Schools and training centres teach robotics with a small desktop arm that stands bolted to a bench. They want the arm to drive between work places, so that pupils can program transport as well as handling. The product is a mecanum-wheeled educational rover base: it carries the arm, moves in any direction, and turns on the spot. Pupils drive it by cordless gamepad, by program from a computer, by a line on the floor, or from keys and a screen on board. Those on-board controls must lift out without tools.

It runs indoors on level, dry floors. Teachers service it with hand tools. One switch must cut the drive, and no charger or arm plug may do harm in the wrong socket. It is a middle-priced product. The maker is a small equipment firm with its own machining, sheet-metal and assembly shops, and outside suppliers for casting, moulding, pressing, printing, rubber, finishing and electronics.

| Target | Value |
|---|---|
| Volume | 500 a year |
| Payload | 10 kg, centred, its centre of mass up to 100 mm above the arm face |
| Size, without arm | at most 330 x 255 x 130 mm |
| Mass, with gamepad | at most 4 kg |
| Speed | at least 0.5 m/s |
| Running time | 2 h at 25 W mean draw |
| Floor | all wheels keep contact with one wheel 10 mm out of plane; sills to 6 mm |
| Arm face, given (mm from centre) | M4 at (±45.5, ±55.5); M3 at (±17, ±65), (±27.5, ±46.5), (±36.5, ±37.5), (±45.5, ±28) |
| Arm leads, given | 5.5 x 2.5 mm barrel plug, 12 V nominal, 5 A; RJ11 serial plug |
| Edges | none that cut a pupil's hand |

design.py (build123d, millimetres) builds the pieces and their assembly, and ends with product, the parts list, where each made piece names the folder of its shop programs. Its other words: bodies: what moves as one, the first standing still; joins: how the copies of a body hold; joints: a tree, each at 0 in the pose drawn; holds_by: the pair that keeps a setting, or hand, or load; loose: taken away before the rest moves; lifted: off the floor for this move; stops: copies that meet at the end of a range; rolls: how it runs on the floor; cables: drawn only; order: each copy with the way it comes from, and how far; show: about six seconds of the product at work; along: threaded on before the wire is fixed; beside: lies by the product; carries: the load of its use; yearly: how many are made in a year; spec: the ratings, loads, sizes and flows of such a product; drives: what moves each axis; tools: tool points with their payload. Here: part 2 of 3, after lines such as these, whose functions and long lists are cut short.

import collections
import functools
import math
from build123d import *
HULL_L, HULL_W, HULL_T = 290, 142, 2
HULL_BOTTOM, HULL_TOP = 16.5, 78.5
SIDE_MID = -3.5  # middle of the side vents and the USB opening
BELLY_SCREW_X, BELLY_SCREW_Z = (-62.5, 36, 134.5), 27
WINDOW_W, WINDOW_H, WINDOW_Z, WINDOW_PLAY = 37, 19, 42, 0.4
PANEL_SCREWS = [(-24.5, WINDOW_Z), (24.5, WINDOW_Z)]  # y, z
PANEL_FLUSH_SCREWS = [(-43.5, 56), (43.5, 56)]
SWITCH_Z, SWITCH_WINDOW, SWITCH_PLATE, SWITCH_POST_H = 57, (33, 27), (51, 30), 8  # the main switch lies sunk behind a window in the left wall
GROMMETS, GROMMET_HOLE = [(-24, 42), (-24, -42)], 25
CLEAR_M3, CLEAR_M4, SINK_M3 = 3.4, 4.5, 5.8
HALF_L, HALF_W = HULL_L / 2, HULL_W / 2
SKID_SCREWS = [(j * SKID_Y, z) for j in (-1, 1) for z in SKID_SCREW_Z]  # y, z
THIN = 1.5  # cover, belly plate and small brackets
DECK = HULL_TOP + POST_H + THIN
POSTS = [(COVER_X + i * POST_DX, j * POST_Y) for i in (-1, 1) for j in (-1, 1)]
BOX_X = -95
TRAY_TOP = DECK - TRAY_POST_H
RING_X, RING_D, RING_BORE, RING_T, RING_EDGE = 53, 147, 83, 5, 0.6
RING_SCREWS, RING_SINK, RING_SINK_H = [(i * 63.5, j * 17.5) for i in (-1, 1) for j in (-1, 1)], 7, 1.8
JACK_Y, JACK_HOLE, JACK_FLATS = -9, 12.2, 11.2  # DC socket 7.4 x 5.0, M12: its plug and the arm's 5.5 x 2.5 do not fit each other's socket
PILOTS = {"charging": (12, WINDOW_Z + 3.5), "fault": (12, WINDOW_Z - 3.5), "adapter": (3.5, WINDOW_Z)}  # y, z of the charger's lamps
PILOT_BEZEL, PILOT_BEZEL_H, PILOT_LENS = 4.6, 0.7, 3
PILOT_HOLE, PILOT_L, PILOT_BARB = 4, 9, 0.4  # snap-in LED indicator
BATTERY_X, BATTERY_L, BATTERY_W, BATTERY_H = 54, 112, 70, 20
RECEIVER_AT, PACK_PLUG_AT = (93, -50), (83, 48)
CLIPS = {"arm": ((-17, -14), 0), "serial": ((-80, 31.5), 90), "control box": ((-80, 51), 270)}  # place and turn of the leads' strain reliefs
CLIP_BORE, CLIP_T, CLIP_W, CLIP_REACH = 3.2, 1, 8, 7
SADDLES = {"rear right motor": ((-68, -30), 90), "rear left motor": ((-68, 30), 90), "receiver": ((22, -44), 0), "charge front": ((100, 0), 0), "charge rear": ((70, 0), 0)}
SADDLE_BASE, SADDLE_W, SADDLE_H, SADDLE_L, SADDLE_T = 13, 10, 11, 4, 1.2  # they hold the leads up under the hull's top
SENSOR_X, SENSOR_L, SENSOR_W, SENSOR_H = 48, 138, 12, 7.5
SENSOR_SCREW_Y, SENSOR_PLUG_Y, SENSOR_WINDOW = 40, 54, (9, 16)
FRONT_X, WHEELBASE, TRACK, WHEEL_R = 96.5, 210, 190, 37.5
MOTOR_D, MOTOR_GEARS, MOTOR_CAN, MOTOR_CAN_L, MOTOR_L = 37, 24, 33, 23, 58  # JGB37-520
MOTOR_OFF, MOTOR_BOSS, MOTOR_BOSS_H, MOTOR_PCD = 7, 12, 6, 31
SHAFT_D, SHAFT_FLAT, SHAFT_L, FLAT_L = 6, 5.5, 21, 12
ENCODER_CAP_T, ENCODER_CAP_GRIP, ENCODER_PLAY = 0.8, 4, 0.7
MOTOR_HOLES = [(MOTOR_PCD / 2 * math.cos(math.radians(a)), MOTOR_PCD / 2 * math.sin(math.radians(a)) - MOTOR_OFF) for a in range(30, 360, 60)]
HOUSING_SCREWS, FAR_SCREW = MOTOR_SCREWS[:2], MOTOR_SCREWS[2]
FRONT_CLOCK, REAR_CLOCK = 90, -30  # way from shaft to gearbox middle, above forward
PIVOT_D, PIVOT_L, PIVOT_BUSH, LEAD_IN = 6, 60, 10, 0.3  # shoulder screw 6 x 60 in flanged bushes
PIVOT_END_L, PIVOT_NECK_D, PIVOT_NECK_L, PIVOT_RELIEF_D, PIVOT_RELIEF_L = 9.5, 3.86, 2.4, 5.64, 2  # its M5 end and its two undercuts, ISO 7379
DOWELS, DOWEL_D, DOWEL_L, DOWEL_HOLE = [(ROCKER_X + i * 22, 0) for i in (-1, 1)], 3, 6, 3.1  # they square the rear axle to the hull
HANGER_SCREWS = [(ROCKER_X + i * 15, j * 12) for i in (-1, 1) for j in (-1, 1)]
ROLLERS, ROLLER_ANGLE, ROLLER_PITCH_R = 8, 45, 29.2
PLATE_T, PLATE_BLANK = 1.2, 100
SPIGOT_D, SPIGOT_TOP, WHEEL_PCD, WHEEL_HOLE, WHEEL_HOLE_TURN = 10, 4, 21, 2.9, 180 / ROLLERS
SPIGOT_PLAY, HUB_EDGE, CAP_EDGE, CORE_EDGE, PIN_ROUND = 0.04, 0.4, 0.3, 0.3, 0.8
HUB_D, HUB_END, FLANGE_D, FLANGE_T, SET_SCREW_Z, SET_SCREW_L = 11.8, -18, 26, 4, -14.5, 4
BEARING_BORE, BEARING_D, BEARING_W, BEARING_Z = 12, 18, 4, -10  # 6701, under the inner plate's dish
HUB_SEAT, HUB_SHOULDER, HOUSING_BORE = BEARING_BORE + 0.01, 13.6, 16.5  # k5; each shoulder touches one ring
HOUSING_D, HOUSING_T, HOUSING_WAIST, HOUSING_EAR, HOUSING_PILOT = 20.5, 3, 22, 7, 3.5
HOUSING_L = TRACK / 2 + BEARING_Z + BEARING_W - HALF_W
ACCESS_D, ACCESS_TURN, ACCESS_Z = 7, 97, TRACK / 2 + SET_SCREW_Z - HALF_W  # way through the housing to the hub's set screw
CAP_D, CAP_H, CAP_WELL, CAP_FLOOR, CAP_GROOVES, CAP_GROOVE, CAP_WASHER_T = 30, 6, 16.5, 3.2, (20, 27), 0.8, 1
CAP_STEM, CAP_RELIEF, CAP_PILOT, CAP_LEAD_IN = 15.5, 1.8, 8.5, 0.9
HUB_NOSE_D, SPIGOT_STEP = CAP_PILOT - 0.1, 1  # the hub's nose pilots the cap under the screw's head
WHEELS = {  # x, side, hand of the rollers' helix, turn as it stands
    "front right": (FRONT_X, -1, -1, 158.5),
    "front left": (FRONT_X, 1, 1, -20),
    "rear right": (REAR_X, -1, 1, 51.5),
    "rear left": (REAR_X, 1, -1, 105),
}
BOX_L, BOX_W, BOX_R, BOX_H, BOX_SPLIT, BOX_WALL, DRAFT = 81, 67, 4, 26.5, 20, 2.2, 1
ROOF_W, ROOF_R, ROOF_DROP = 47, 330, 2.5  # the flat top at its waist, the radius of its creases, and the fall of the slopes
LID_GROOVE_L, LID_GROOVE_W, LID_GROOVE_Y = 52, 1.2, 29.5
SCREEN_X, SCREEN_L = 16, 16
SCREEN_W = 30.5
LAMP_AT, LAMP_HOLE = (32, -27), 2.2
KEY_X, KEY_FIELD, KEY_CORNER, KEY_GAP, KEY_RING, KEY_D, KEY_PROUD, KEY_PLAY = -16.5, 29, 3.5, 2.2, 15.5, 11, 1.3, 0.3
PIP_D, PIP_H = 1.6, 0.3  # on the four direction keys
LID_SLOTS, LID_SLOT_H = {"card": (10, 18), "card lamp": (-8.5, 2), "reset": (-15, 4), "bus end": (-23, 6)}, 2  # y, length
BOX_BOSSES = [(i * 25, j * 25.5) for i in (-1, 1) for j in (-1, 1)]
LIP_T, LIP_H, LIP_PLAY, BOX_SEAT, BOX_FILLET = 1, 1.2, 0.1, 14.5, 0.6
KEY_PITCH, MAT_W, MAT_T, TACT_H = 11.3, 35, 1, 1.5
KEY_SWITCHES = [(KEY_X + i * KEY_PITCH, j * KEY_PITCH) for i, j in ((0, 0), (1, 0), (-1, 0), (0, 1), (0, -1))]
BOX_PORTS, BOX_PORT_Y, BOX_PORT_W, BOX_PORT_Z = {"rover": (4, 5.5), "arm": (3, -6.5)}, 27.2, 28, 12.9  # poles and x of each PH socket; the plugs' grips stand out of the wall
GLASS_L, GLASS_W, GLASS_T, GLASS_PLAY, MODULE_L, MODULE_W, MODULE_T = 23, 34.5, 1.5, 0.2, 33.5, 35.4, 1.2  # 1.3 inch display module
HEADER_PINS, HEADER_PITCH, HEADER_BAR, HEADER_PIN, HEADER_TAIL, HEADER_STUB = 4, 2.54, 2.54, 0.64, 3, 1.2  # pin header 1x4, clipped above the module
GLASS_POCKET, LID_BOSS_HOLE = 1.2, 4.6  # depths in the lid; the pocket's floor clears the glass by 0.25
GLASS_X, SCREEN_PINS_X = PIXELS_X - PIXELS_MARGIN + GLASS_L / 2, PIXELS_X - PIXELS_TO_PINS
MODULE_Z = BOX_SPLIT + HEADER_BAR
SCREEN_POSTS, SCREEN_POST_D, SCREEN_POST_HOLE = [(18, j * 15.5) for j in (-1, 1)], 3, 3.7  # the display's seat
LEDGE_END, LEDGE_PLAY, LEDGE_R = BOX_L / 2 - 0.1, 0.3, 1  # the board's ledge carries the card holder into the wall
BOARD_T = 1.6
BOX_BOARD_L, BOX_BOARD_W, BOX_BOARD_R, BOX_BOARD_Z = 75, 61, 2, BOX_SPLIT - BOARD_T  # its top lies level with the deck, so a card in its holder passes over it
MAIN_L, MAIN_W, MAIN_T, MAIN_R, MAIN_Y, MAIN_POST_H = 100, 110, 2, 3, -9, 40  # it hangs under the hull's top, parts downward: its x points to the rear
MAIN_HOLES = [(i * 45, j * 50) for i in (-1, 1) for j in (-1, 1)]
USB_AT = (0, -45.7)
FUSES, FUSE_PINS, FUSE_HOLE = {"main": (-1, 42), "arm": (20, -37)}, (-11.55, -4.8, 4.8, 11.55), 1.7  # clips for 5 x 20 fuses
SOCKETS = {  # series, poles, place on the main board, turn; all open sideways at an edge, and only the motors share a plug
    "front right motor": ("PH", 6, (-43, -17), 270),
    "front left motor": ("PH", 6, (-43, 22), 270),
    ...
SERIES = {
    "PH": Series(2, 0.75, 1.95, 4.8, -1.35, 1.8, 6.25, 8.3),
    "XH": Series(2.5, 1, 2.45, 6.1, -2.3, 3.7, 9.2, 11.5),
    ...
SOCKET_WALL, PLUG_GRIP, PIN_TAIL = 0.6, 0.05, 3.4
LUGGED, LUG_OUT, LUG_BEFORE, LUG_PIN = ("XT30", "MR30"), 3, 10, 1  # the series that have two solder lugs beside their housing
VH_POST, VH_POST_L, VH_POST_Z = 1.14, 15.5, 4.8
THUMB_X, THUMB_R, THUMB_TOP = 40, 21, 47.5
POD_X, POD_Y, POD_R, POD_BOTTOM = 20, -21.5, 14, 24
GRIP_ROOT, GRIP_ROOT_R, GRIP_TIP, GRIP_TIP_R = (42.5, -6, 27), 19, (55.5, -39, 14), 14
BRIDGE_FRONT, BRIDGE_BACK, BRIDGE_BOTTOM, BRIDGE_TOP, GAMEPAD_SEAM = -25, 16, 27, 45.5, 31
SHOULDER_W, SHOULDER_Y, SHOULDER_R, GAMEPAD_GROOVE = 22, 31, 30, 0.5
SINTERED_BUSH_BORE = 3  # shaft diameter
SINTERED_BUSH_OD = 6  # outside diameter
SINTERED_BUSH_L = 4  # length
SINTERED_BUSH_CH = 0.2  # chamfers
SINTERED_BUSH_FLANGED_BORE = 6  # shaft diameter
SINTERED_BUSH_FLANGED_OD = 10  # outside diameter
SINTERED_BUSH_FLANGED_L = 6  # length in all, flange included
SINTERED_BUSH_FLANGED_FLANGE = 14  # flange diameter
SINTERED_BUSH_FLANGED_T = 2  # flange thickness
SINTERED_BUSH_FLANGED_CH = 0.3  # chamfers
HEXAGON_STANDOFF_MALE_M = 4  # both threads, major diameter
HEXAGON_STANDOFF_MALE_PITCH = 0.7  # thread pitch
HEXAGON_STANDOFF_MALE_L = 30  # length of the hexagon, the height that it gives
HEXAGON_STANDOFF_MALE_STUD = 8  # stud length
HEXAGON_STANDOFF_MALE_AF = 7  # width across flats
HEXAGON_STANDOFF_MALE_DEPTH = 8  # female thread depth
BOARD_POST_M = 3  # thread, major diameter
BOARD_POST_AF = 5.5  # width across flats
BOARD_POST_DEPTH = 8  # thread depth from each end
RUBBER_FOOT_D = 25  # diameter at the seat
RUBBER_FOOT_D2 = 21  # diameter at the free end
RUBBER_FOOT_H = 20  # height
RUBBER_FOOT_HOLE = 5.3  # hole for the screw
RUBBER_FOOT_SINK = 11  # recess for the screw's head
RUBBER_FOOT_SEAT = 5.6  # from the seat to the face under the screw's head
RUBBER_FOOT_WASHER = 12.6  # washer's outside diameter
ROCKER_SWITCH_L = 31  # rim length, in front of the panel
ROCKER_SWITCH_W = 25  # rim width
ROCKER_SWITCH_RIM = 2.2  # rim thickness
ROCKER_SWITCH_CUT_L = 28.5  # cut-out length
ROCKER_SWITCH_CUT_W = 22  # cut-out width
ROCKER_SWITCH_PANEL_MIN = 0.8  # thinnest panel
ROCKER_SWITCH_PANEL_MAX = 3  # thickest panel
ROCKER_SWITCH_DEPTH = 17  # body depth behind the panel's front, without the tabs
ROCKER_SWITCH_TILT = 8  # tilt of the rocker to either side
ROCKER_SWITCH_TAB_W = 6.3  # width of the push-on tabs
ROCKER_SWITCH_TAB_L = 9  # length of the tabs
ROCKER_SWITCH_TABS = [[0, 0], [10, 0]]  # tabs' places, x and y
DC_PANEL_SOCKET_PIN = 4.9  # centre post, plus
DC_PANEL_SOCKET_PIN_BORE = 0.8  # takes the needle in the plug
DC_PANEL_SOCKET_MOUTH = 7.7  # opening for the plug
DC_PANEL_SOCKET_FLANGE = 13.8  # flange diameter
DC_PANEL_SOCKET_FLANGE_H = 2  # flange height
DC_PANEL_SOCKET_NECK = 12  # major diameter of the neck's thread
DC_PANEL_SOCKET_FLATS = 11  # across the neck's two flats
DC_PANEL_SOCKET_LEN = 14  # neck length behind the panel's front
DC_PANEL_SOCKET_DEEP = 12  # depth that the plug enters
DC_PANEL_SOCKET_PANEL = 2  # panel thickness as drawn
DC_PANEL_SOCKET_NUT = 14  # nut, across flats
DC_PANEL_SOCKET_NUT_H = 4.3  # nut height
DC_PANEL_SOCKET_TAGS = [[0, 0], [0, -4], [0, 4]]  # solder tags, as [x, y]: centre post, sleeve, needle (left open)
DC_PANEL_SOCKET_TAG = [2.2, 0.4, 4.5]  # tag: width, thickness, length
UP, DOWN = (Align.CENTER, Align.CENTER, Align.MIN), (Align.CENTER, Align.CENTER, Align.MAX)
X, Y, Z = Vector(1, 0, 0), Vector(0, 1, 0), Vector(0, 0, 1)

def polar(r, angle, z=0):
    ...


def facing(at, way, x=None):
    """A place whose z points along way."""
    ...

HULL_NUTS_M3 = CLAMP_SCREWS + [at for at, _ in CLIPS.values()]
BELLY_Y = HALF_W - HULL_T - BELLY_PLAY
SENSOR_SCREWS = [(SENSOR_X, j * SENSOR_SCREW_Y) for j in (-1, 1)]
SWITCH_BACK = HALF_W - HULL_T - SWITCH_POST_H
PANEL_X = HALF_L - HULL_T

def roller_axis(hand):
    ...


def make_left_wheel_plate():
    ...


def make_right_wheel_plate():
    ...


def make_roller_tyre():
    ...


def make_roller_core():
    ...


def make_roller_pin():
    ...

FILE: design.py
def make_wheel_hub():
    with BuildPart() as hub:
        with BuildSketch(Plane.XZ) as half:
            neck, spigot = -PLATE_T - FLANGE_T, (SPIGOT_D - SPIGOT_PLAY) / 2
            Polygon((SHAFT_D / 2, HUB_END), (HUB_D / 2, HUB_END), (HUB_D / 2, BEARING_Z - HUB_EDGE), (HUB_SEAT / 2, BEARING_Z), (HUB_SEAT / 2, BEARING_Z + BEARING_W),
                    (HUB_SHOULDER / 2, BEARING_Z + BEARING_W), (HUB_SHOULDER / 2, neck), (FLANGE_D / 2, neck), (FLANGE_D / 2, -PLATE_T),
                    (spigot, -PLATE_T), (spigot, SPIGOT_STEP), (HUB_NOSE_D / 2, SPIGOT_STEP + spigot - HUB_NOSE_D / 2),
                    (HUB_NOSE_D / 2, SPIGOT_TOP), (SHAFT_D / 2, SPIGOT_TOP), align=None)  # the bore is H7 for the shaft, then M6
            chamfer([v for v in half.vertices() if v.Y < HUB_END + 0.01 or v.Y > SPIGOT_TOP - 0.01 or v.X > FLANGE_D / 2 - 0.01], HUB_EDGE)
        revolve(axis=Axis.Z)
        with Locations((0, 0, -PLATE_T)), PolarLocations(WHEEL_PCD / 2, 4):
            Hole(2.5 / 2, FLANGE_T)  # M2.5
        with Locations(facing((0, 0, SET_SCREW_Z), Y)):
            Cylinder(4 / 2, HUB_D, align=UP, mode=Mode.SUBTRACT)  # M4
    return hub.part


def housing_flange():
    with BuildSketch() as flange:
        for at in HOUSING_SCREWS:
            slant = math.degrees(math.acos((HOUSING_WAIST - HOUSING_EAR) / 2 / math.hypot(*at)))
            with Locations(Rot(0, 0, math.degrees(math.atan2(at[1], at[0])))):
                ear, waist, tip = X * math.hypot(*at), polar(HOUSING_WAIST / 2, slant), polar(HOUSING_EAR / 2, slant)
                Polygon((0, 0), (waist.X, -waist.Y), (ear.X + tip.X, -tip.Y), ear + tip, waist, align=None)
            with Locations(at):
                Circle(HOUSING_EAR / 2)
        Circle(HOUSING_WAIST / 2)
    return flange.sketch


def make_bearing_housing():  # z = 0 lies on the wall; the motor's boss centres it
    with BuildPart() as housing:
        extrude(housing_flange(), amount=HOUSING_T, dir=Z)
        Cylinder(HOUSING_D / 2, HOUSING_L, align=UP)
        with Locations((0, 0, HOUSING_L)):
            Hole(HOUSING_BORE / 2, HOUSING_L - HOUSING_PILOT)
            Hole(BEARING_D / 2, BEARING_W)  # H7
        Hole(MOTOR_BOSS / 2)  # H8
        rims = housing.edges().filter_by(GeomType.CIRCLE).group_by(Axis.Z)
        chamfer([*rims[-1], *[e for e in rims[0] if abs(e.radius - MOTOR_BOSS / 2) < 0.01]], LEAD_IN)
        with Locations(*HOUSING_SCREWS):
            Hole(CLEAR_M3 / 2)
        with Locations(facing(Z * ACCESS_Z, polar(1, ACCESS_TURN))):
            Cylinder(ACCESS_D / 2, HOUSING_D, align=UP, mode=Mode.SUBTRACT)
    return housing.part


def make_hub_cap():  # covers the wheel's screws and turns with it; the rings of its face are one turned piece
    with BuildPart() as cap:
        with BuildSketch(Plane.XZ) as half:
            Polygon((CAP_PILOT / 2, 0), (CAP_STEM / 2, 0), (CAP_STEM / 2, CAP_RELIEF), (CAP_D / 2, CAP_RELIEF), (CAP_D / 2, CAP_H), (CAP_WELL / 2, CAP_H),
                    (CAP_WELL / 2, CAP_FLOOR), (CAP_PILOT / 2, CAP_FLOOR), align=None)
            chamfer(half.vertices().group_by(Axis.Y)[-1], CAP_EDGE)
            chamfer(half.vertices().sort_by_distance((0, 0, 0))[0], CAP_LEAD_IN)
            with Locations(*[(d / 2, CAP_H) for d in CAP_GROOVES]):
                Polygon((-CAP_GROOVE / 2, 0), (0, -CAP_GROOVE / 2), (CAP_GROOVE / 2, 0), align=None, mode=Mode.SUBTRACT)
        revolve(axis=Axis.Z)
    return cap.part


# ---------------------------------------------------------------- control box


def box_plan(inset=0):
    with BuildSketch(Plane.XY.offset(BOX_SPLIT)) as plan:
        RectangleRounded(BOX_L - 2 * inset, BOX_W - 2 * inset, BOX_R - inset)
    return plan.sketch


def lid_body(inset=0):
    """The lid as a solid, or the room inside it: a waisted flat top between two slopes."""
    with BuildPart() as solid:
        extrude(box_plan(inset), amount=BOX_H - BOX_SPLIT - inset, taper=DRAFT)
        with Locations(*[(0, way * (ROOF_W / 2 + ROOF_R), BOX_H - inset) for way in (-1, 1)]):
            Cone(ROOF_R + inset - (BOX_W - ROOF_W), ROOF_R + inset + (BOX_W - ROOF_W), 4 * ROOF_DROP, mode=Mode.SUBTRACT)
    return solid.part


def rim_of(lid):
    """The edges round the roof."""
    return [e for e in lid.edges() if e.bounding_box().min.Z > BOX_SPLIT + 1 and (e.bounding_box().size.X < BOX_L / 2 or abs(e.center().Y) > ROOF_W / 2 + 1)]


def key_field(play=0):
    with BuildSketch() as keys:
        Rectangle(KEY_FIELD + 2 * play, KEY_FIELD + 2 * play)
        chamfer(keys.vertices(), KEY_CORNER)
        for turn in (45, -45):
            Rectangle(2 * KEY_FIELD, KEY_GAP - 2 * play, rotation=turn, mode=Mode.SUBTRACT)
        Circle(KEY_RING / 2 - play, mode=Mode.SUBTRACT)
        fillet(keys.vertices(), 0.6 + play)
        Circle(KEY_D / 2 + play)
    return keys.sketch


BOX_BOARD_TOP = BOX_SPLIT


def lid_slots():
    """Ways to the card holder and its lamp, the reset key and the switch of the bus's end resistor."""
    with BuildPart() as slots:
        for y, long in LID_SLOTS.values():
            with Locations((BOX_L / 2, y, BOX_SPLIT)):
                Box(3 * BOX_WALL, long, LID_SLOT_H, align=UP)
    return slots.part


def ledge_notch():  # for the board's ledge
    y, long = LID_SLOTS["card"]
    with BuildPart() as notch:
        with Locations((BOX_L / 2, y, BOX_SPLIT)):
            Box(3 * BOX_WALL, long, BOARD_T + LEDGE_PLAY, align=DOWN)
    return notch.part


def port_notch():  # for the plugs
    with BuildPart() as notch:
        with BuildSketch(Plane.XZ.offset(-BOX_W / 2 - 1)):
            with Locations((0, BOX_PORT_Z)):
                Polygon((-BOX_PORT_W / 2, 0), (BOX_PORT_W / 2, 0), (BOX_PORT_W / 2 + 0.7, 12), (-BOX_PORT_W / 2 - 0.7, 12), align=None)
        extrude(amount=2 * BOX_WALL)
    return notch.part


def make_box_lid():
    with BuildPart() as lid:
        add(lid_body())
        chamfer(rim_of(lid), 0.5)
        room = lid_body(BOX_WALL)
        add(room.fillet(BOX_FILLET, rim_of(room)), mode=Mode.SUBTRACT)
        extrude(box_plan(BOX_WALL - LIP_T - LIP_PLAY), amount=LIP_H + LIP_PLAY, mode=Mode.SUBTRACT)  # rebate
        with Locations(*[(x, y, BOX_BOARD_TOP) for x, y in BOX_BOSSES]):  # screw bosses
            Cone(2.2, 2.3, BOX_H - BOX_WALL - BOX_BOARD_TOP + 0.3, align=UP)
        fillet([e for e in lid.edges() if e.center().Z > BOX_SPLIT + 2 and min(math.dist((e.center().X, e.center().Y), at) for at in BOX_BOSSES) < 2.4], BOX_FILLET / 2)
        with Locations(*[(x, y, BOX_BOARD_TOP) for x, y in BOX_BOSSES]):
            Cone(0.9, 0.83, LID_BOSS_HOLE, align=UP, mode=Mode.SUBTRACT)
        with BuildSketch(Plane.XY.offset(BOX_H - BOX_WALL)):  # pocket that locates the display's glass and clears its header's pins
            with Locations((GLASS_X, 0)):
                RectangleRounded(GLASS_L + 2 * GLASS_PLAY, GLASS_W + 2 * GLASS_PLAY, GLASS_PLAY)
            with Locations((SCREEN_PINS_X - HEADER_BAR / 2, 0)):
                RectangleRounded(GLASS_L / 2, (HEADER_PINS + 0.5) * HEADER_PITCH, 1, align=(Align.MIN, Align.CENTER))
        extrude(amount=GLASS_POCKET, mode=Mode.SUBTRACT)
        with BuildSketch(Plane.XY.offset(BOX_H)):
            with Locations((KEY_X, 0)):
                add(key_field(KEY_PLAY))
            with Locations((SCREEN_X, 0)):
                RectangleRounded(SCREEN_L, SCREEN_W, 0.5)
            with Locations(LAMP_AT):
                Circle(LAMP_HOLE / 2)
        extrude(amount=-2 * BOX_WALL, mode=Mode.SUBTRACT)
        groove_floor = BOX_H - 0.6 - ROOF_DROP * (2 * LID_GROOVE_Y - ROOF_W) / (BOX_W - ROOF_W)
        with BuildSketch(Plane.XY.offset(groove_floor)):
            with Locations((0, LID_GROOVE_Y), (0, -LID_GROOVE_Y)):
                SlotOverall(LID_GROOVE_L, LID_GROOVE_W)
        extrude(amount=BOX_WALL, mode=Mode.SUBTRACT)
        add(lid_slots(), mode=Mode.SUBTRACT)
    return lid.part


def make_box_base():
    with BuildPart() as base:
        extrude(box_plan(), amount=-BOX_SPLIT, taper=DRAFT)
        fillet(base.faces().sort_by(Axis.Z)[0].edges(), BOX_WALL + BOX_FILLET)
        extrude(box_plan(BOX_WALL - LIP_T), amount=LIP_H)  # lip
        extrude(box_plan(BOX_WALL), amount=LIP_H, mode=Mode.SUBTRACT)
        extrude(box_plan(BOX_WALL), amount=BOX_WALL - BOX_SPLIT, taper=DRAFT, mode=Mode.SUBTRACT)
        with Locations(*BOX_BOSSES):  # screw wells under the board
            Cone(4.1, 3.7, BOX_BOARD_Z, align=UP)
        with Locations(*[(x, y, BOX_WALL) for x, y in SCREEN_POSTS]):  # they reach through the board and carry the display, level with its header's bar
            Cone(SCREEN_POST_D / 2 + 0.2, SCREEN_POST_D / 2, MODULE_Z - BOX_WALL, align=UP)
        fillet([e for e in base.edges() if abs(e.center().Z - BOX_WALL) < 0.01], BOX_FILLET)
        with Locations(*BOX_BOSSES):
            Cone(2.65, 2.4, BOX_SEAT, align=UP, mode=Mode.SUBTRACT)
            Cylinder(1.25, BOX_BOARD_Z, align=UP, mode=Mode.SUBTRACT)
        add(port_notch(), mode=Mode.SUBTRACT)
        add(ledge_notch(), mode=Mode.SUBTRACT)
        add(lid_slots(), mode=Mode.SUBTRACT)
    return base.part


def make_keypad():
    ceiling = BOX_H - BOX_WALL
    with BuildPart() as pad:
        with BuildSketch(Plane.XY.offset(ceiling)):
            with Locations((KEY_X, 0)):
                add(key_field())
        extrude(amount=BOX_WALL + KEY_PROUD)
        chamfer(pad.edges().group_by(Axis.Z)[-1], 0.4)
        with Locations(*[(x, y, BOX_H + KEY_PROUD) for x, y in KEY_SWITCHES[1:]]):
            Cone(PIP_D / 2, PIP_D / 4, PIP_H, align=UP)
        with BuildSketch(Plane.XY.offset(ceiling)):  # mat, with a skirt that stands on the board
            with Locations((KEY_X, 0)):
                RectangleRounded(MAT_W, MAT_W, 3)
        extrude(amount=BOX_BOARD_TOP - ceiling)
        with BuildSketch(Plane.XY.offset(ceiling - MAT_T)):
            with Locations((KEY_X, 0)):
                RectangleRounded(MAT_W - 2.4, MAT_W - 2.4, 1.8)
        extrude(amount=BOX_BOARD_TOP - ceiling, mode=Mode.SUBTRACT)
        with Locations(*[(x, y, ceiling) for x, y in KEY_SWITCHES]):  # plungers
            Cylinder(1.75, ceiling - BOX_BOARD_TOP - TACT_H - 0.3, align=DOWN)
    return pad.part


def pin_row(poles, pitch):
    return [((k - (poles - 1) / 2) * pitch, 0) for k in range(poles)]


USB_PINS = [((-1.25, 2), 0.92), ((1.25, 2), 0.92), ((-1.25, 0), 0.92), ((1.25, 0), 0.92), ((-6.02, -2.71), 2.33), ((6.02, -2.71), 2.33)]  # USB-B


def socket_holes(series, poles):
    """Places and diameters of a socket's holes; its mouth opens to -y."""
    pins = pin_row(poles, SERIES[series].pitch)
    lugs = [(i * (abs(pins[0][0]) + LUG_OUT), -LUG_BEFORE) for i in (-1, 1) if series in LUGGED]
    return [(at, SERIES[series].hole) for at in pins] + [(at, LUG_PIN) for at in lugs]


def main_board_outline():
    with BuildSketch() as outline:
        RectangleRounded(MAIN_L, MAIN_W, MAIN_R)
    return outline.sketch


def box_board_outline():
    y, long = LID_SLOTS["card"]
    with BuildSketch() as outline:
        RectangleRounded(BOX_BOARD_L, BOX_BOARD_W, BOX_BOARD_R)
        with Locations((0, y)):
            Rectangle(LEDGE_END, long - 2 * LEDGE_PLAY, align=(Align.MIN, Align.CENTER))
        fillet([v for v in outline.vertices() if v.X > BOX_BOARD_L / 2 - 0.01 and abs(v.Y - y) < long / 2], LEDGE_R)
    return outline.sketch


def make_main_board():
    with BuildPart() as board:
        with BuildSketch():
            add(main_board_outline())
            with Locations(*MAIN_HOLES):
                Circle(3.2 / 2, mode=Mode.SUBTRACT)
            for series, poles, place, turn in SOCKETS.values():
                for at, d in socket_holes(series, poles):
                    with Locations(Location(place, turn)), Locations(at):
                        Circle(d / 2, mode=Mode.SUBTRACT)
            for at, d in USB_PINS:
                with Locations(USB_AT), Locations(at):
                    Circle(d / 2, mode=Mode.SUBTRACT)
            with Locations(*FUSES.values()), Locations(*[(x, 0) for x in FUSE_PINS]):
                Circle(FUSE_HOLE / 2, mode=Mode.SUBTRACT)
        extrude(amount=MAIN_T)
    return board.part


def make_box_board():
    with BuildPart() as board:
        with BuildSketch():
            add(box_board_outline())
            with Locations(*BOX_BOSSES):
                Circle(2.7 / 2, mode=Mode.SUBTRACT)
            with Locations(*SCREEN_POSTS):
                Circle(SCREEN_POST_HOLE / 2, mode=Mode.SUBTRACT)
            for poles, x in BOX_PORTS.values():
                with Locations((x, BOX_PORT_Y)), Locations(*pin_row(poles, SERIES["PH"].pitch)):
                    Circle(SERIES["PH"].hole / 2, mode=Mode.SUBTRACT)
            with Locations(Location((SCREEN_PINS_X, 0), 90)), Locations(*pin_row(HEADER_PINS, HEADER_PITCH)):
                Circle(0.5, mode=Mode.SUBTRACT)
        extrude(amount=BOARD_T)
    return board.part


# ---------------------------------------------------------------- bought units


def make_gear_motor():
    with BuildPart() as motor:
        with Locations((0, -MOTOR_OFF, 0)):
            Cylinder(MOTOR_CAN / 2, MOTOR_GEARS + MOTOR_CAN_L, align=DOWN)
            fillet(motor.edges().group_by(Axis.Z)[0], 2)
            Cylinder(MOTOR_D / 2, MOTOR_GEARS, align=DOWN)
            Cylinder(5, MOTOR_GEARS + MOTOR_CAN_L + 2.5, align=DOWN)  # rear bearing
        Cylinder(MOTOR_BOSS / 2 - 0.02, MOTOR_BOSS_H, align=UP)
        chamfer(motor.edges().group_by(Axis.Z)[-1], 0.5)
        Cylinder(SHAFT_D / 2 + 0.03, 2 * MOTOR_BOSS_H, mode=Mode.SUBTRACT)
        with Locations(*MOTOR_HOLES):
            Hole(1.5, 4)
    return motor.part


def make_motor_shaft():
    with BuildPart() as shaft:
        with Locations((0, 0, SHAFT_L)):
            Cylinder(SHAFT_D / 2 - 0.01, SHAFT_L + MOTOR_BOSS_H - 0.1, align=DOWN)
        chamfer(shaft.edges().group_by(Axis.Z)[-1], 0.5)
        with Locations((0, SHAFT_FLAT, SHAFT_L)):
            Box(SHAFT_D, SHAFT_D, FLAT_L, align=DOWN, mode=Mode.SUBTRACT)
    return shaft.part


ENCODER_PLUG = (0, 20, -MOTOR_GEARS - MOTOR_CAN_L - 6.5)


def make_motor_encoder():
    back = MOTOR_GEARS + MOTOR_CAN_L + 2.5
    with BuildPart() as encoder:
        with Locations((0, 0, -back)):
            Cylinder(MOTOR_CAN / 2 - 0.5, 1.6, align=DOWN)
            Cylinder(7, MOTOR_L - back, align=DOWN)  # magnet
        with Locations(ENCODER_PLUG):  # JST PH plug in its socket
            Box(14, 11, 4.8, align=(Align.CENTER, Align.MAX, Align.CENTER))
        with Locations((0, 0, -back)), PolarLocations(9.5, 2, 225, 180):  # Hall sensors
            Box(1.5, 4, 6, align=DOWN)
    return encoder.part


def make_encoder_cap():
    front, inside = ENCODER_CAP_GRIP - MOTOR_GEARS - MOTOR_CAN_L, -MOTOR_L - ENCODER_PLAY
    with BuildPart() as cap:
        with Locations((0, 0, front)):
            Cylinder(MOTOR_CAN / 2 + ENCODER_CAP_T, front - inside + ENCODER_CAP_T, align=DOWN)
            fillet(cap.edges().group_by(Axis.Z)[0], ENCODER_CAP_T)
            Hole(MOTOR_CAN / 2, front - inside)
        with Locations(ENCODER_PLUG):
            Box(14.4, 11, 5.2, align=(Align.CENTER, Align.MAX, Align.CENTER), mode=Mode.SUBTRACT)
    return cap.part


def bearing_ring(bore, outside, edge):
    with BuildPart() as ring:
        Cylinder(outside / 2, BEARING_W, align=UP)
        Hole(bore / 2)
        chamfer([e for e in ring.edges().filter_by(GeomType.CIRCLE) if abs(e.radius - edge / 2) < 0.01], 0.2)
    return ring.part


def make_bearing_inner_ring():
    return bearing_ring(BEARING_BORE, HUB_SHOULDER + 0.3, BEARING_BORE)


def make_bearing_outer_ring():
    with BuildPart() as ring:
        add(bearing_ring(HUB_SHOULDER + 0.4, BEARING_D, BEARING_D))
        with Locations(facing(Z * BEARING_W, Z), facing((0, 0, 0), -Z)):  # shields
            Hole(HOUSING_BORE / 2, 0.3)
    return ring.part


def make_battery():
    with BuildPart() as pack:
        Box(BATTERY_L, BATTERY_W, BATTERY_H, align=UP)
        fillet(pack.edges().filter_by(Axis.X), 6)
    return pack.part


def make_receiver():
    with BuildPart() as receiver:
        Box(30, 22, 11, align=UP)
        fillet(receiver.edges().filter_by(Axis.Z), 3)
        chamfer(receiver.edges().group_by(Axis.Z)[-1], 1)
    return receiver.part


def make_line_sensor():
    with BuildPart() as bar:
        Box(SENSOR_W, SENSOR_L, SENSOR_H, align=DOWN)
        fillet(bar.edges().filter_by(Axis.Y).group_by(Axis.Z)[0], 1.5)
        with Locations((0, SENSOR_PLUG_Y)):  # JST PH plug in its socket
            Box(5, 12, 8, align=UP)
        with Locations(*[facing((0, y, -SENSOR_H), -Z) for _, y in SENSOR_SCREWS]):
            CounterBoreHole(CLEAR_M3 / 2, 3.2, 3)
        with Locations((0, 0, -SENSOR_H)), GridLocations(0, 16, 1, 4):  # eyes
            Box(4, 7, 2, mode=Mode.SUBTRACT)
    return bar.part


def make_display():
    with BuildPart() as display:
        with Locations((GLASS_X, 0, MODULE_Z)):
            Box(MODULE_L, MODULE_W, MODULE_T, align=UP)
            Box(GLASS_L, GLASS_W, MODULE_T + GLASS_T, align=UP)
        with Locations(Location((SCREEN_PINS_X, 0, BOX_BOARD_TOP), (0, 0, 90))):
            Box(HEADER_PINS * HEADER_PITCH, HEADER_PITCH, HEADER_BAR, align=UP)
            with Locations(*[(x, y, -HEADER_TAIL) for x, y in pin_row(HEADER_PINS, HEADER_PITCH)]):
                Box(HEADER_PIN, HEADER_PIN, HEADER_TAIL + HEADER_BAR + MODULE_T + HEADER_STUB, align=UP)
    return display.part


def make_usb_socket():
    front = -13
    with BuildPart() as socket:
        with Locations((0, front, 0)):
            Box(12, 16.4, 10.9, align=(Align.CENTER, Align.MIN, Align.MIN))
        with BuildSketch(Plane.XZ.offset(-front)) as mouth:
            with Locations((0, 5.6)):
                Rectangle(8.45, 7.78)
                chamfer(mouth.vertices().group_by(Axis.Y)[-1], 1.5)
                Rectangle(5.6, 3.2, mode=Mode.SUBTRACT)
        extrude(amount=-9, mode=Mode.SUBTRACT)
        for at, d in USB_PINS:
            with Locations(at):
                Cylinder(d / 2 - 0.1, PIN_TAIL, align=DOWN)
    return socket.part


def socket_width(series, poles):
    return (poles - 1) * abs(SERIES[series].pitch) + 2 * SERIES[series].rim


def across(series, before):
    """The plane across a socket's axis, so far before its pins."""
    return Plane((0, -before, SERIES[series].high / 2), x_dir=X, z_dir=-Y)


def plug_key(series, poles, grip=0):
    """Section of a plug's nose: its two cut corners let it in one way only"""
    with BuildSketch() as key:
        Rectangle(socket_width(series, poles) - 2 * SOCKET_WALL + grip, SERIES[series].high - 2 * SOCKET_WALL)
        chamfer(key.vertices().group_by(Axis.Y)[-1], 1)
    return key.sketch


def shroud(series, poles, back):
    s = SERIES[series]
    with BuildPart() as housing:
        with BuildSketch(across(series, back)):
            Rectangle(socket_width(series, poles), s.high)
        extrude(amount=s.mouth - back)
        with BuildSketch(across(series, s.floor)):
            add(plug_key(series, poles))
        extrude(amount=s.mouth - s.floor, mode=Mode.SUBTRACT)
    return housing.part


def side_socket(series, poles):
    """It stands on z = 0, with the middle of its pins at the origin."""
    s = SERIES[series]
    with BuildPart() as socket:
        add(shroud(series, poles, s.back))
        for at, d in socket_holes(series, poles):
            with Locations((*at, -PIN_TAIL)):
                Cylinder(d / 2 - 0.08, PIN_TAIL + s.high / 2, align=UP)
        if series in LUGGED:
            with Locations(*[(x, -s.back / 2, s.high / 2) for x, _ in pin_row(poles, s.pitch)]):  # the pins run forward into the housing
                Box(s.hole, s.back + s.hole, s.hole)
            with Locations(*[(i * socket_width(series, poles) / 2, -LUG_BEFORE, s.high / 2) for i in (-1, 1)]):
                Box(2.2, 2, LUG_PIN)
            with BuildSketch(across(series, s.floor)):
                add(plug_key(series, poles))
            extrude(amount=s.mouth - s.floor, mode=Mode.SUBTRACT)
    return socket.part


def side_plug(series, poles):
    s = SERIES[series]
    with BuildPart() as plug:
        with BuildSketch(across(series, s.mouth)):
            add(plug_key(series, poles, PLUG_GRIP))
        extrude(amount=s.floor + 0.2 - s.mouth)
        with BuildSketch(across(series, s.mouth)):
            Rectangle(socket_width(series, poles), s.high - 0.2)
        extrude(amount=s.end - s.mouth)
    return plug.part


def make_vh_socket():
    s = SERIES["VH"]
    with BuildPart() as socket:
        with BuildSketch(across("VH", s.back)):
            Rectangle(socket_width("VH", 2), s.high)
        extrude(amount=s.floor - s.back)
        with Locations((0, -s.back, s.high)):  # locking wall
            Box(5.4, s.mouth - s.back, 1.7, align=(Align.CENTER, Align.MAX, Align.MIN))
        with Locations(*[(x, VH_POST / 2, VH_POST_Z) for x, _ in pin_row(2, s.pitch)]):
            Box(VH_POST, VH_POST_L, VH_POST, align=(Align.CENTER, Align.MAX, Align.CENTER))
            Box(VH_POST, VH_POST, VH_POST_Z + PIN_TAIL, align=(Align.CENTER, Align.MAX, Align.MAX))
    return socket.part


def make_vh_plug():
    s = SERIES["VH"]
    with BuildPart() as plug:
        with BuildSketch(across("VH", s.floor)):
            Rectangle(socket_width("VH", 2), s.high)
        extrude(amount=s.end - s.floor)
        with Locations((0, -s.mouth - 0.2, s.high)):  # latch
            Box(4, 5, 3.3, align=(Align.CENTER, Align.MAX, Align.MIN))
        with Locations(*[(x, 0, VH_POST_Z) for x, _ in pin_row(2, s.pitch)]):  # the contacts grip the posts
            Box(VH_POST - PLUG_GRIP, VH_POST_L, VH_POST - PLUG_GRIP, align=(Align.CENTER, Align.MAX, Align.CENTER), mode=Mode.SUBTRACT)
    return plug.part


def make_battery_socket():
    return shroud("MR30", 3, 0)

def make_wire_saddle():
    with BuildPart() as saddle:
        with BuildSketch():
            RectangleRounded(SADDLE_BASE, SADDLE_BASE, 1.5)
        extrude(amount=-SADDLE_T)
        with BuildSketch(Plane.YZ):
            with Locations((0, -SADDLE_H / 2)):
                RectangleRounded(SADDLE_W, SADDLE_H, 2)
                RectangleRounded(SADDLE_W - 2 * SADDLE_T, SADDLE_H - 2 * SADDLE_T, 1, mode=Mode.SUBTRACT)
            with Locations((0, -SADDLE_H)):  # the slit that the lead is pushed through
                Rectangle(0.8, 3 * SADDLE_T, mode=Mode.SUBTRACT)
        extrude(amount=SADDLE_L / 2, both=True)
    return saddle.part


def make_cable_clip():
    with BuildPart() as clip:
        with BuildSketch(Plane.XZ):
            with Locations((-CLIP_W / 2, 0)):
                Rectangle(CLIP_REACH + CLIP_W / 2, 2 * CLIP_T, align=Align.MIN)
            with Locations((CLIP_REACH, CLIP_BORE / 2 + CLIP_T)):
                Circle(CLIP_BORE / 2 + CLIP_T)
                Circle(CLIP_BORE / 2, mode=Mode.SUBTRACT)
        extrude(amount=CLIP_W / 2, both=True)
        Hole(CLEAR_M3 / 2)
    return clip.part


def make_arm_plug():
    with BuildPart() as plug:
        Box(9, 9, 22, align=UP)
        fillet(plug.edges().filter_by(Axis.Z), 2)
        Cylinder(2.75, 32, align=UP)
        with Locations((0, 0, 32)):
            Hole(1.25, 9)
    return plug.part


def make_serial_plug():
    with BuildPart() as plug:
        Box(9.65, 6.6, 12.4, align=UP)
        with Locations((0, -3.3, 3)):  # latch
            Box(3.2, 3, 9, align=UP)
    return plug.part


def make_main_switch():
    with BuildPart() as housing:
        Box(ROCKER_SWITCH_L, ROCKER_SWITCH_W, ROCKER_SWITCH_RIM, align=UP)
        fillet(housing.edges().filter_by(Axis.Z), 1)
        chamfer(housing.faces().sort_by(Axis.Z)[-1].edges(), 0.5)
        Box(ROCKER_SWITCH_CUT_L - 0.3, ROCKER_SWITCH_CUT_W - 0.3, ROCKER_SWITCH_DEPTH, align=DOWN)
        with BuildSketch(Plane.XZ):  # snap wedges at both ends; their slopes take every panel thickness
            end = ROCKER_SWITCH_CUT_L / 2 - 0.2
            Polygon((end, -ROCKER_SWITCH_PANEL_MIN), (end + 0.75, -ROCKER_SWITCH_PANEL_MAX - 0.4), (end, -ROCKER_SWITCH_DEPTH * 0.65), align=None)
            mirror(about=Plane.YZ)
        extrude(amount=ROCKER_SWITCH_CUT_W * 0.22, both=True)
        with Locations((0, 0, -2.5 - ROCKER_SWITCH_L / 10)):  # well for the rocker
            Box(ROCKER_SWITCH_CUT_L - 2.3, ROCKER_SWITCH_CUT_W - 1.7, ROCKER_SWITCH_L, align=UP, mode=Mode.SUBTRACT)
        with Locations(facing(Z * ROCKER_SWITCH_RIM / 2, Y)):
            Cylinder(0.65, ROCKER_SWITCH_CUT_W - 0.8, mode=Mode.SUBTRACT)
        with Locations(*[(x, y, -ROCKER_SWITCH_DEPTH) for x, y in ROCKER_SWITCH_TABS]):
            Box(0.8, ROCKER_SWITCH_TAB_W, ROCKER_SWITCH_TAB_L, align=DOWN)
    return housing.part


def make_switch_rocker():
    r, top = ROCKER_SWITCH_CUT_L / 2 - 1.3, ROCKER_SWITCH_RIM / 2 + 0.3
    rise = top + r * math.tan(math.radians(ROCKER_SWITCH_TILT))
    with BuildPart() as rocker:
        with BuildSketch(Plane.XZ):
            with Locations(Location((0, ROCKER_SWITCH_RIM / 2), ROCKER_SWITCH_TILT)):  # off
                Circle(r)
                Polygon((0, top), (-r, rise), (-r, -2), (r, -2), (r, rise), align=None, mode=Mode.INTERSECT)
        extrude(amount=ROCKER_SWITCH_CUT_W / 2 - 1, both=True)
        with Locations(facing(Z * ROCKER_SWITCH_RIM / 2, Y)):
            Cylinder(0.6, ROCKER_SWITCH_CUT_W - 0.9)
    return rocker.part


def make_rocker_buffer():
    with BuildPart() as foot:
        Cone(RUBBER_FOOT_D2 / 2, RUBBER_FOOT_D / 2, RUBBER_FOOT_H, align=DOWN)
        fillet(foot.edges().group_by(Axis.Z)[0], 0.08 * RUBBER_FOOT_H + 0.3)
        Hole(RUBBER_FOOT_HOLE / 2)
        with Locations((0, 0, -RUBBER_FOOT_SEAT)):
            Cylinder(RUBBER_FOOT_SINK / 2, RUBBER_FOOT_H, align=DOWN, mode=Mode.SUBTRACT)
            Cylinder(RUBBER_FOOT_WASHER / 2, 1, align=UP, mode=Mode.SUBTRACT)  # the washer, moulded in
    return foot.part


def make_buffer_washer():
    return tube(RUBBER_FOOT_WASHER, RUBBER_FOOT_HOLE, -RUBBER_FOOT_SEAT, 1 - RUBBER_FOOT_SEAT)


def make_dc_panel_socket_body():
    with BuildPart() as body:
        Cylinder(DC_PANEL_SOCKET_NECK / 2, DC_PANEL_SOCKET_LEN, align=(Align.CENTER, Align.CENTER, Align.MAX))
        Box(DC_PANEL_SOCKET_NECK, DC_PANEL_SOCKET_FLATS, 2 * DC_PANEL_SOCKET_LEN, mode=Mode.INTERSECT)  # two flats keep it from turning
        Cylinder(DC_PANEL_SOCKET_FLANGE / 2, DC_PANEL_SOCKET_FLANGE_H, align=(Align.CENTER, Align.CENTER, Align.MIN))
        chamfer(body.edges().group_by(Axis.Z)[-1], 0.5)
        with Locations((0, 0, DC_PANEL_SOCKET_FLANGE_H)):
            Cylinder(DC_PANEL_SOCKET_MOUTH / 2, DC_PANEL_SOCKET_DEEP, align=(Align.CENTER, Align.CENTER, Align.MAX), mode=Mode.SUBTRACT)
    return body.part


def make_dc_panel_socket_metal():
    wide, thick, long = DC_PANEL_SOCKET_TAG
    with BuildPart() as metal:
        with Locations((0, 0, DC_PANEL_SOCKET_FLANGE_H - DC_PANEL_SOCKET_DEEP)):
            Cylinder(DC_PANEL_SOCKET_PIN / 2, DC_PANEL_SOCKET_DEEP - 1, align=(Align.CENTER, Align.CENTER, Align.MIN))
        fillet(metal.edges().group_by(Axis.Z)[-1], 0.1 * DC_PANEL_SOCKET_PIN)
        Hole(DC_PANEL_SOCKET_PIN_BORE / 2)
        for x, y in DC_PANEL_SOCKET_TAGS:
            with Locations((x, y, -DC_PANEL_SOCKET_LEN - long / 2)):
                Box(wide, thick, long)
            with Locations(Location((x, y, -DC_PANEL_SOCKET_LEN - 0.65 * long), (90, 0, 0))):
                Cylinder(0.28 * wide, 2, mode=Mode.SUBTRACT)  # wire eye
    return metal.part


def make_dc_panel_socket_nut():
    with BuildPart() as nut:
        with BuildSketch(Plane.XY.offset(-DC_PANEL_SOCKET_PANEL)):
            RegularPolygon(DC_PANEL_SOCKET_NUT / 2, 6, major_radius=False, rotation=30)
            Circle(DC_PANEL_SOCKET_NECK / 2 + 0.02, mode=Mode.SUBTRACT)
        extrude(amount=-DC_PANEL_SOCKET_NUT_H)
    return nut.part


def make_pilot_lamp():
    body = PILOT_HOLE - 0.1
    with BuildPart() as lamp:
        Cylinder(PILOT_LENS / 2, HULL_T, align=UP)
        fillet(lamp.edges().group_by(Axis.Z)[-1], 0.4 * PILOT_LENS)
        Cylinder(PILOT_BEZEL / 2, PILOT_BEZEL_H, align=UP)
        Cylinder(body / 2, PILOT_L, align=DOWN)
        with BuildSketch(Plane.XZ):  # barbs behind the panel
            Polygon((PILOT_LENS / 2, -THIN), (PILOT_HOLE / 2 + PILOT_BARB, -THIN), (PILOT_LENS / 2, -0.8 * PILOT_L), align=None)
            mirror(about=Plane.YZ)
        extrude(amount=body / 6, both=True)
    return lamp.part


def make_grommet():
    with BuildPart() as grommet:
        with Locations((0, 0, 1), (0, 0, -HULL_T - 1)):
            Cylinder(15.5, 2)
        fillet(grommet.edges(), 0.8)
        Cylinder(GROMMET_HOLE / 2, HULL_T, align=DOWN)
        Hole(9.5)
    return grommet.part


def grip(way, inset):
    root, tip = (Vector(way * x, y, z) for x, y, z in (GRIP_ROOT, GRIP_TIP))
    long, big, small = (tip - root).length, GRIP_ROOT_R - inset, GRIP_TIP_R - inset
    lean = math.degrees(math.asin((big - small) / long))
    with BuildPart() as horn:
        with BuildSketch(Plane(root, x_dir=tip - root, z_dir=(tip - root).cross(-Z))):
            with BuildLine():
                RadiusArc((-big, 0), polar(big, 90 - lean), big)
                Line(polar(big, 90 - lean), X * long + polar(small, 90 - lean))
                RadiusArc(X * long + polar(small, 90 - lean), (long + small, 0), small)
                Line((long + small, 0), (-big, 0))
            make_face()
        revolve(axis=Axis(root, tip - root))
    return horn.part


def drum(r, low, high, under, over):
    with BuildPart() as part:
        with Locations((0, 0, low)):
            Cylinder(r, high - low, align=UP)
        fillet(part.edges().group_by(Axis.Z)[0], under)
        fillet(part.edges().group_by(Axis.Z)[-1], over)
    return part.part


def shoulder():
    with BuildPart() as part:
        with BuildSketch(Plane.YZ) as side:
            Polygon((-8, 20), (10, 0), (22, 0), (32, 14), (32, BRIDGE_TOP - 1), (-8, BRIDGE_TOP - 1), align=None)
            fillet(side.vertices().group_by(Axis.Y)[0], 6)
        extrude(amount=SHOULDER_W / 2, both=True)
        with BuildSketch():
            with Locations((0, SHOULDER_Y - SHOULDER_R)):
                Circle(SHOULDER_R)
        extrude(amount=THUMB_TOP, mode=Mode.INTERSECT)
        chamfer(part.faces().sort_by(Axis.Z)[-1].edges(), 1)
    return part.part


def gamepad_middle(inset):
    with BuildPart() as middle:
        with Locations((0, (BRIDGE_FRONT + BRIDGE_BACK) / 2, BRIDGE_BOTTOM)):
            Box(2 * POD_X, BRIDGE_BACK - BRIDGE_FRONT - 2 * inset, BRIDGE_TOP - BRIDGE_BOTTOM, align=UP)
        with Locations((0, 0, BRIDGE_BOTTOM)):
            Box(2 * THUMB_X, 2 * (BRIDGE_BACK - inset), BRIDGE_TOP - BRIDGE_BOTTOM, align=UP)
        fillet([e for e in middle.edges().filter_by(Axis.X) if abs(e.center().X) < 1], 1.5)
        with Locations((-POD_X, POD_Y), (POD_X, POD_Y)):
            add(drum(POD_R - inset, POD_BOTTOM, THUMB_TOP - 0.4, 3, 0.8))
    return middle.part


def thumb_stick():
    with BuildPart() as stick:
        with BuildSketch(Plane.XZ) as half:
            with BuildLine():
                Polyline((0, 9), (0, -6), (9.3, -6))
                RadiusArc((9.3, -6), (3.5, -0.5), -11)
                Polyline((3.5, -0.5), (3.5, 5), (9, 5), (9, 7.4))
                RadiusArc((9, 7.4), (0, 9), -26.2)
            make_face()
            fillet([v for v in half.vertices() if v.X > 8 and v.Y > 0], 1)
        revolve(axis=Axis.Z)
    return stick.part


def grip_with_seam(way):
    """The seam between the upper and the lower shell runs along the grip."""
    root, tip = (Vector(way * x, y, z) for x, y, z in (GRIP_ROOT, GRIP_TIP))
    with BuildPart() as horn:
        add(grip(way, 0))
        with Locations(facing(tip + Z, (tip - root).cross(X))):
            Box(4 * THUMB_X, 4 * THUMB_X, GAMEPAD_GROOVE, mode=Mode.SUBTRACT)
        add(grip(way, 0.4))
    return horn.part


def make_gamepad():
    with BuildPart() as keys:
        with BuildSketch(Plane.XY.offset(BRIDGE_TOP - 1)):
            with Locations((THUMB_X, 0)), PolarLocations(11, 4):
                Circle(4.5)
            with Locations((-THUMB_X, 0)), PolarLocations(0, 4):
                Polygon((2.2, 0), (5.8, -4), (12, -4), (12, 4), (5.8, 4), align=None)
        extrude(amount=THUMB_TOP - BRIDGE_TOP + 3.5)
        chamfer(keys.edges().group_by(Axis.Z)[-1], 0.7)
    with BuildPart() as pad:
        add(gamepad_middle(0))
        with Locations((0, 0, GAMEPAD_SEAM)):
            Box(4 * THUMB_X, 4 * THUMB_X, GAMEPAD_GROOVE, mode=Mode.SUBTRACT)
        add(gamepad_middle(0.4))
        with Locations((-THUMB_X, 0), (THUMB_X, 0)):
            add(drum(THUMB_R, THUMB_TOP - 30, THUMB_TOP, 10, 1))
            add(shoulder())
        add([grip_with_seam(way) for way in (-1, 1)])
        with BuildSketch(Plane.XY.offset(THUMB_TOP)):  # sunken crosses
            with Locations((-THUMB_X, 0), (THUMB_X, 0)):
                RectangleRounded(34, 11.5, 1)
                RectangleRounded(11.5, 34, 1)
        extrude(amount=-0.6, mode=Mode.SUBTRACT)
        add(keys.part)
        with BuildSketch(Plane.XY.offset(BRIDGE_TOP)):  # select, start and mode keys
            with Locations((-12.5, 0)):
                RectangleRounded(6.5, 4, 0.8)
            Polygon((9, -2.2), (16.5, 0), (9, 2.2), align=None)
            with Locations((0, -10.5)):
                Circle(4.5)
        extrude(amount=1.5)
        with Locations(*[(way * THUMB_X, SHOULDER_Y - 3.5, z) for way in (-1, 1) for z in (18, 33)]):  # shoulder keys
            Box(14, 9, 9)
        with Locations((-POD_X, POD_Y, THUMB_TOP), (POD_X, POD_Y, THUMB_TOP)):
            Hole(10, 5)
            add(thumb_stick())
    return pad.part


# ---------------------------------------------------------------- standard parts


def screw(d, length, head, high, kind, key=0):
    """A screw whose head bears on z = 0, or ends there if flush. kind: cap, pan, button or flush. key: across its hexagon socket; without one it has a cross recess."""
    top = 0 if kind == "flush" else high
    with BuildPart() as part:
        with BuildSketch(Plane.XZ) as half:
            neck = [(d / 2, -high), (head / 2, (head - d) / 2 - high)] if kind == "flush" else [(d / 2, 0), (head / 2, 0)]
            crown = [] if neck[1][1] > top - 0.01 else [(head / 2, top)]
            Polygon((0, -length), (0.38 * d, -length), (d / 2, 0.12 * d - length), *neck, *crown, (0, top), align=None)
            if kind != "flush":
                fillet([v for v in half.vertices() if v.X > 0 and v.Y > top - 0.01], high * {"cap": 0.1, "pan": 0.55, "button": 0.85}[kind])
        revolve(axis=Axis.Z)
        with BuildSketch(Plane.XY.offset(top)):
            if key:
                RegularPolygon(key / 2, 6, major_radius=False)
            else:
                Rectangle(0.9 * d, 0.22 * d)
                Rectangle(0.22 * d, 0.9 * d)
        extrude(amount=-0.55 * high, mode=Mode.SUBTRACT)
    return part.part


def tube(outside, bore, low, high, flange=0, flange_t=0):
    with BuildPart() as part:
        with Locations((0, 0, low)):
            Cylinder(outside / 2, high - low, align=UP)
        if flange:
            with Locations((0, 0, high)):
                Cylinder(flange / 2, flange_t, align=UP)
        Hole(bore / 2)
    return part.part


def make_set_screw():
    with BuildPart() as part:
        Cylinder(2, SET_SCREW_L, align=DOWN)
        chamfer(part.edges().group_by(Axis.Z)[0], 0.45)
        with BuildSketch():
            RegularPolygon(1, 6, major_radius=False)
        extrude(amount=-1.5, mode=Mode.SUBTRACT)
    return part.part


def make_dowel():
    with BuildPart() as part:
        Cylinder(DOWEL_D / 2, DOWEL_L, align=UP)
        chamfer(part.edges().filter_by(GeomType.CIRCLE), 0.3)
    return part.part


def make_board_post():
    with BuildPart() as standoff:
        Cylinder(0.59 * BOARD_POST_AF, MAIN_POST_H, align=UP)
        chamfer(standoff.edges().filter_by(GeomType.CIRCLE), 0.08 * BOARD_POST_AF)  # turned ends, which cut the hexagon's corners
        with BuildSketch():
            RegularPolygon(BOARD_POST_AF / 2, 6, major_radius=False, rotation=30)
        extrude(amount=MAIN_POST_H, mode=Mode.INTERSECT)
        with Locations((0, 0, 0), (0, 0, MAIN_POST_H - BOARD_POST_DEPTH)):
            Cylinder(BOARD_POST_M / 2, BOARD_POST_DEPTH, align=UP, mode=Mode.SUBTRACT)  # threads, at their major diameter
    return standoff.part


def make_pivot_screw():
    with BuildPart() as part:
        Cylinder(5, 4.5, align=UP)
        Cylinder(PIVOT_RELIEF_D / 2, PIVOT_RELIEF_L, align=DOWN)
        with Locations((0, 0, -PIVOT_RELIEF_L)):
            Cylinder(PIVOT_D / 2 - 0.015, PIVOT_L - PIVOT_RELIEF_L, align=DOWN)
        with Locations((0, 0, -PIVOT_L)):
            Cylinder(PIVOT_NECK_D / 2, PIVOT_NECK_L, align=DOWN)
        with Locations((0, 0, -PIVOT_L - PIVOT_NECK_L)):
            Cylinder(2.5, PIVOT_END_L - PIVOT_NECK_L, align=DOWN)
        chamfer(part.edges().group_by(Axis.Z)[0], 0.5)
        with BuildSketch(Plane.XY.offset(4.5)):
            RegularPolygon(1.5, 6, major_radius=False)
        extrude(amount=-2.5, mode=Mode.SUBTRACT)
    return part.part


def make_pivot_nut():
    with BuildPart() as part:
        with BuildSketch():
            RegularPolygon(4, 6, major_radius=False)
        extrude(amount=4.7)
        Cylinder(3.7, 6.2, align=UP)
        Hole(2.5)
    return part.part


def make_hexagon_standoff_male_standoff():
    up, down = (Align.CENTER, Align.CENTER, Align.MIN), (Align.CENTER, Align.CENTER, Align.MAX)
    with BuildPart() as standoff:
        Cylinder(0.59 * HEXAGON_STANDOFF_MALE_AF, HEXAGON_STANDOFF_MALE_L, align=up)
        chamfer(standoff.edges().filter_by(GeomType.CIRCLE), 0.08 * HEXAGON_STANDOFF_MALE_AF)  # turned ends, which cut the hexagon's corners
        with BuildSketch():
            RegularPolygon(HEXAGON_STANDOFF_MALE_AF / 2, 6, major_radius=False, rotation=30)
        extrude(amount=HEXAGON_STANDOFF_MALE_L, mode=Mode.INTERSECT)
        with Locations((0, 0, HEXAGON_STANDOFF_MALE_L)):
            Cylinder(HEXAGON_STANDOFF_MALE_M / 2, HEXAGON_STANDOFF_MALE_DEPTH, align=down, mode=Mode.SUBTRACT)  # female thread, at its major diameter
        Cylinder(HEXAGON_STANDOFF_MALE_M / 2 - 0.65 * HEXAGON_STANDOFF_MALE_PITCH, 1.5 * HEXAGON_STANDOFF_MALE_PITCH, align=down)  # undercut
        with Locations((0, 0, -1.5 * HEXAGON_STANDOFF_MALE_PITCH)):
            Cylinder(HEXAGON_STANDOFF_MALE_M / 2, HEXAGON_STANDOFF_MALE_STUD - 1.5 * HEXAGON_STANDOFF_MALE_PITCH, align=down)  # stud
        chamfer(standoff.edges().group_by(Axis.Z)[0], 0.6 * HEXAGON_STANDOFF_MALE_PITCH)
    return standoff.part


def make_sintered_bush_bush():
    with BuildPart() as bush:
        Cylinder(SINTERED_BUSH_OD / 2, SINTERED_BUSH_L, align=(Align.CENTER, Align.CENTER, Align.MIN))
        Cylinder(SINTERED_BUSH_BORE / 2, 3 * SINTERED_BUSH_L, mode=Mode.SUBTRACT)
        chamfer(bush.edges().filter_by(GeomType.CIRCLE), SINTERED_BUSH_CH)
    return bush.part


def make_sintered_bush_flanged_bush():
    with BuildPart() as bush:
        with Locations((0, 0, SINTERED_BUSH_FLANGED_T - SINTERED_BUSH_FLANGED_L)):
            Cylinder(SINTERED_BUSH_FLANGED_OD / 2, SINTERED_BUSH_FLANGED_L, align=(Align.CENTER, Align.CENTER, Align.MIN))
        Cylinder(SINTERED_BUSH_FLANGED_FLANGE / 2, SINTERED_BUSH_FLANGED_T, align=(Align.CENTER, Align.CENTER, Align.MIN))
        Cylinder(SINTERED_BUSH_FLANGED_BORE / 2, 3 * SINTERED_BUSH_FLANGED_L, mode=Mode.SUBTRACT)
        rims = bush.edges().filter_by(GeomType.CIRCLE).group_by(Axis.Z)
        chamfer(rims[0] + rims[-1], SINTERED_BUSH_FLANGED_CH)
    return bush.part


# ---------------------------------------------------------------- places

WHEEL_AT = [facing((x, side * TRACK / 2, WHEEL_R), Y * side, X) * Rot(0, 0, turn) for x, side, _, turn in WHEELS.values()]
HUB_AT = [at * Rot(0, 0, WHEEL_HOLE_TURN) for at in WHEEL_AT]
HANDS = [hand for _, _, hand, _ in WHEELS.values()]
ROLLER_AT = [wheel * Rot(0, 0, k * 360 / ROLLERS) * facing(X * ROLLER_PITCH_R, roller_axis(hand), X) for wheel, hand in zip(WHEEL_AT, HANDS) for k in range(ROLLERS)]
ENDS = (Location(), Rot(180, 0, 0))
PLATE_ENDS = (Location(), Rot(0, 0, 360 / ROLLERS) * ENDS[1])
PIN_AT = [at * ENDS[k % 2] for k, at in enumerate(ROLLER_AT)]
MOTOR_AT = [facing((x, side * (HALF_W - HULL_T), WHEEL_R), Y * side, X) * Rot(0, 0, 90 - side * (FRONT_CLOCK if x > 0 else REAR_CLOCK)) for x, side, _, _ in WHEELS.values()]
ENCODER_AT = [facing((m * Pos(0, -MOTOR_OFF)).position, Y * side, (Z - X if x > 0 else Z).cross(Y * side)) for m, (x, side, _, _) in zip(MOTOR_AT, WHEELS.values())]
CEILING = HULL_TOP - HULL_T
BOX_AT, MAIN_AT = Pos(BOX_X, 0, TRAY_TOP), Pos(SIDE_MID, MAIN_Y, CEILING - MAIN_POST_H) * Rot(0, 180, 0)
SOCKET_AT = {**{name: MAIN_AT * Pos(*at, MAIN_T) * Rot(0, 0, turn) for name, (_, _, at, turn) in SOCKETS.items()},
             **{f"box {name}": BOX_AT * Pos(x, BOX_PORT_Y, BOX_BOARD_Z) * ENDS[1] for name, (_, x) in BOX_PORTS.items()}}
KINDS = {**{name: socket[:2] for name, socket in SOCKETS.items()}, **{f"box {name}": ("PH", poles) for name, (poles, _) in BOX_PORTS.items()}}
SWITCH_AT = facing((SIDE_MID, SWITCH_BACK + THIN, SWITCH_Z), Y, X)
JACK_AT = facing((PANEL_X, JACK_Y, WINDOW_Z), X, Y)
PILOT_AT = {name: facing((PANEL_X, *at), X, Y) for name, at in PILOTS.items()}
PACK_PLUG = Pos(*PACK_PLUG_AT, HULL_TOP) * Rot(0, 0, 90)
CLIP_AT = {name: Pos(*at, HULL_TOP) * Rot(0, 0, turn) for name, (at, turn) in CLIPS.items()}
SADDLE_AT = {name: Pos(*at, CEILING) * Rot(0, 0, turn) for name, (at, turn) in SADDLES.items()}
ARM_PLUG_AT, SERIAL_PLUG_AT = facing((-36, 9, HULL_TOP + 4.5), -Y, X), facing((-26, -6, HULL_TOP + 3.3), Y, X)  # stowed under the deck's slot while no arm is fitted
CLINCH_M3 = {  # the sheet that holds them: their places
    "Lower hull": [facing((x, y, CEILING), -Z) for x, y in HULL_NUTS_M3] + [facing((PANEL_X, y, z), -X) for y, z in SKID_SCREWS],
    "Cover": [facing((RING_X + x, y, DECK - THIN), -Z) for x, y in RING_SCREWS],
    "Front panel": [facing((PANEL_X - THIN, y, z), -X) for y, z in PANEL_SCREWS + PANEL_FLUSH_SCREWS],
    "Belly plate": [facing((x, j * (BELLY_Y - THIN), BELLY_SCREW_Z), Y * -j) for j in (-1, 1) for x in BELLY_SCREW_X] + [Pos(x, y, HULL_BOTTOM + THIN) for x, y in SENSOR_SCREWS],
}
CLINCH_M4 = {
    "Lower hull": [facing((x, y, CEILING), -Z) for x, y in POSTS],
    "Rocker hanger": [facing((x, y, CEILING - HULL_T), -Z) for x, y in HANGER_SCREWS],
}


def places_of(series, poles):
    return [at for name, at in SOCKET_AT.items() if KINDS[name] == (series, poles)]


if __name__ == "__main__":
    left_plate, right_plate, hub, cap = make_left_wheel_plate(), make_right_wheel_plate(), make_wheel_hub(), make_hub_cap()
    tyre, core, pin = make_roller_tyre(), make_roller_core(), make_roller_pin()
    motor, shaft, encoder, grommet, post, set_screw = make_gear_motor(), make_motor_shaft(), make_motor_encoder(), make_grommet(), make_hexagon_standoff_male_standoff(), make_set_screw()
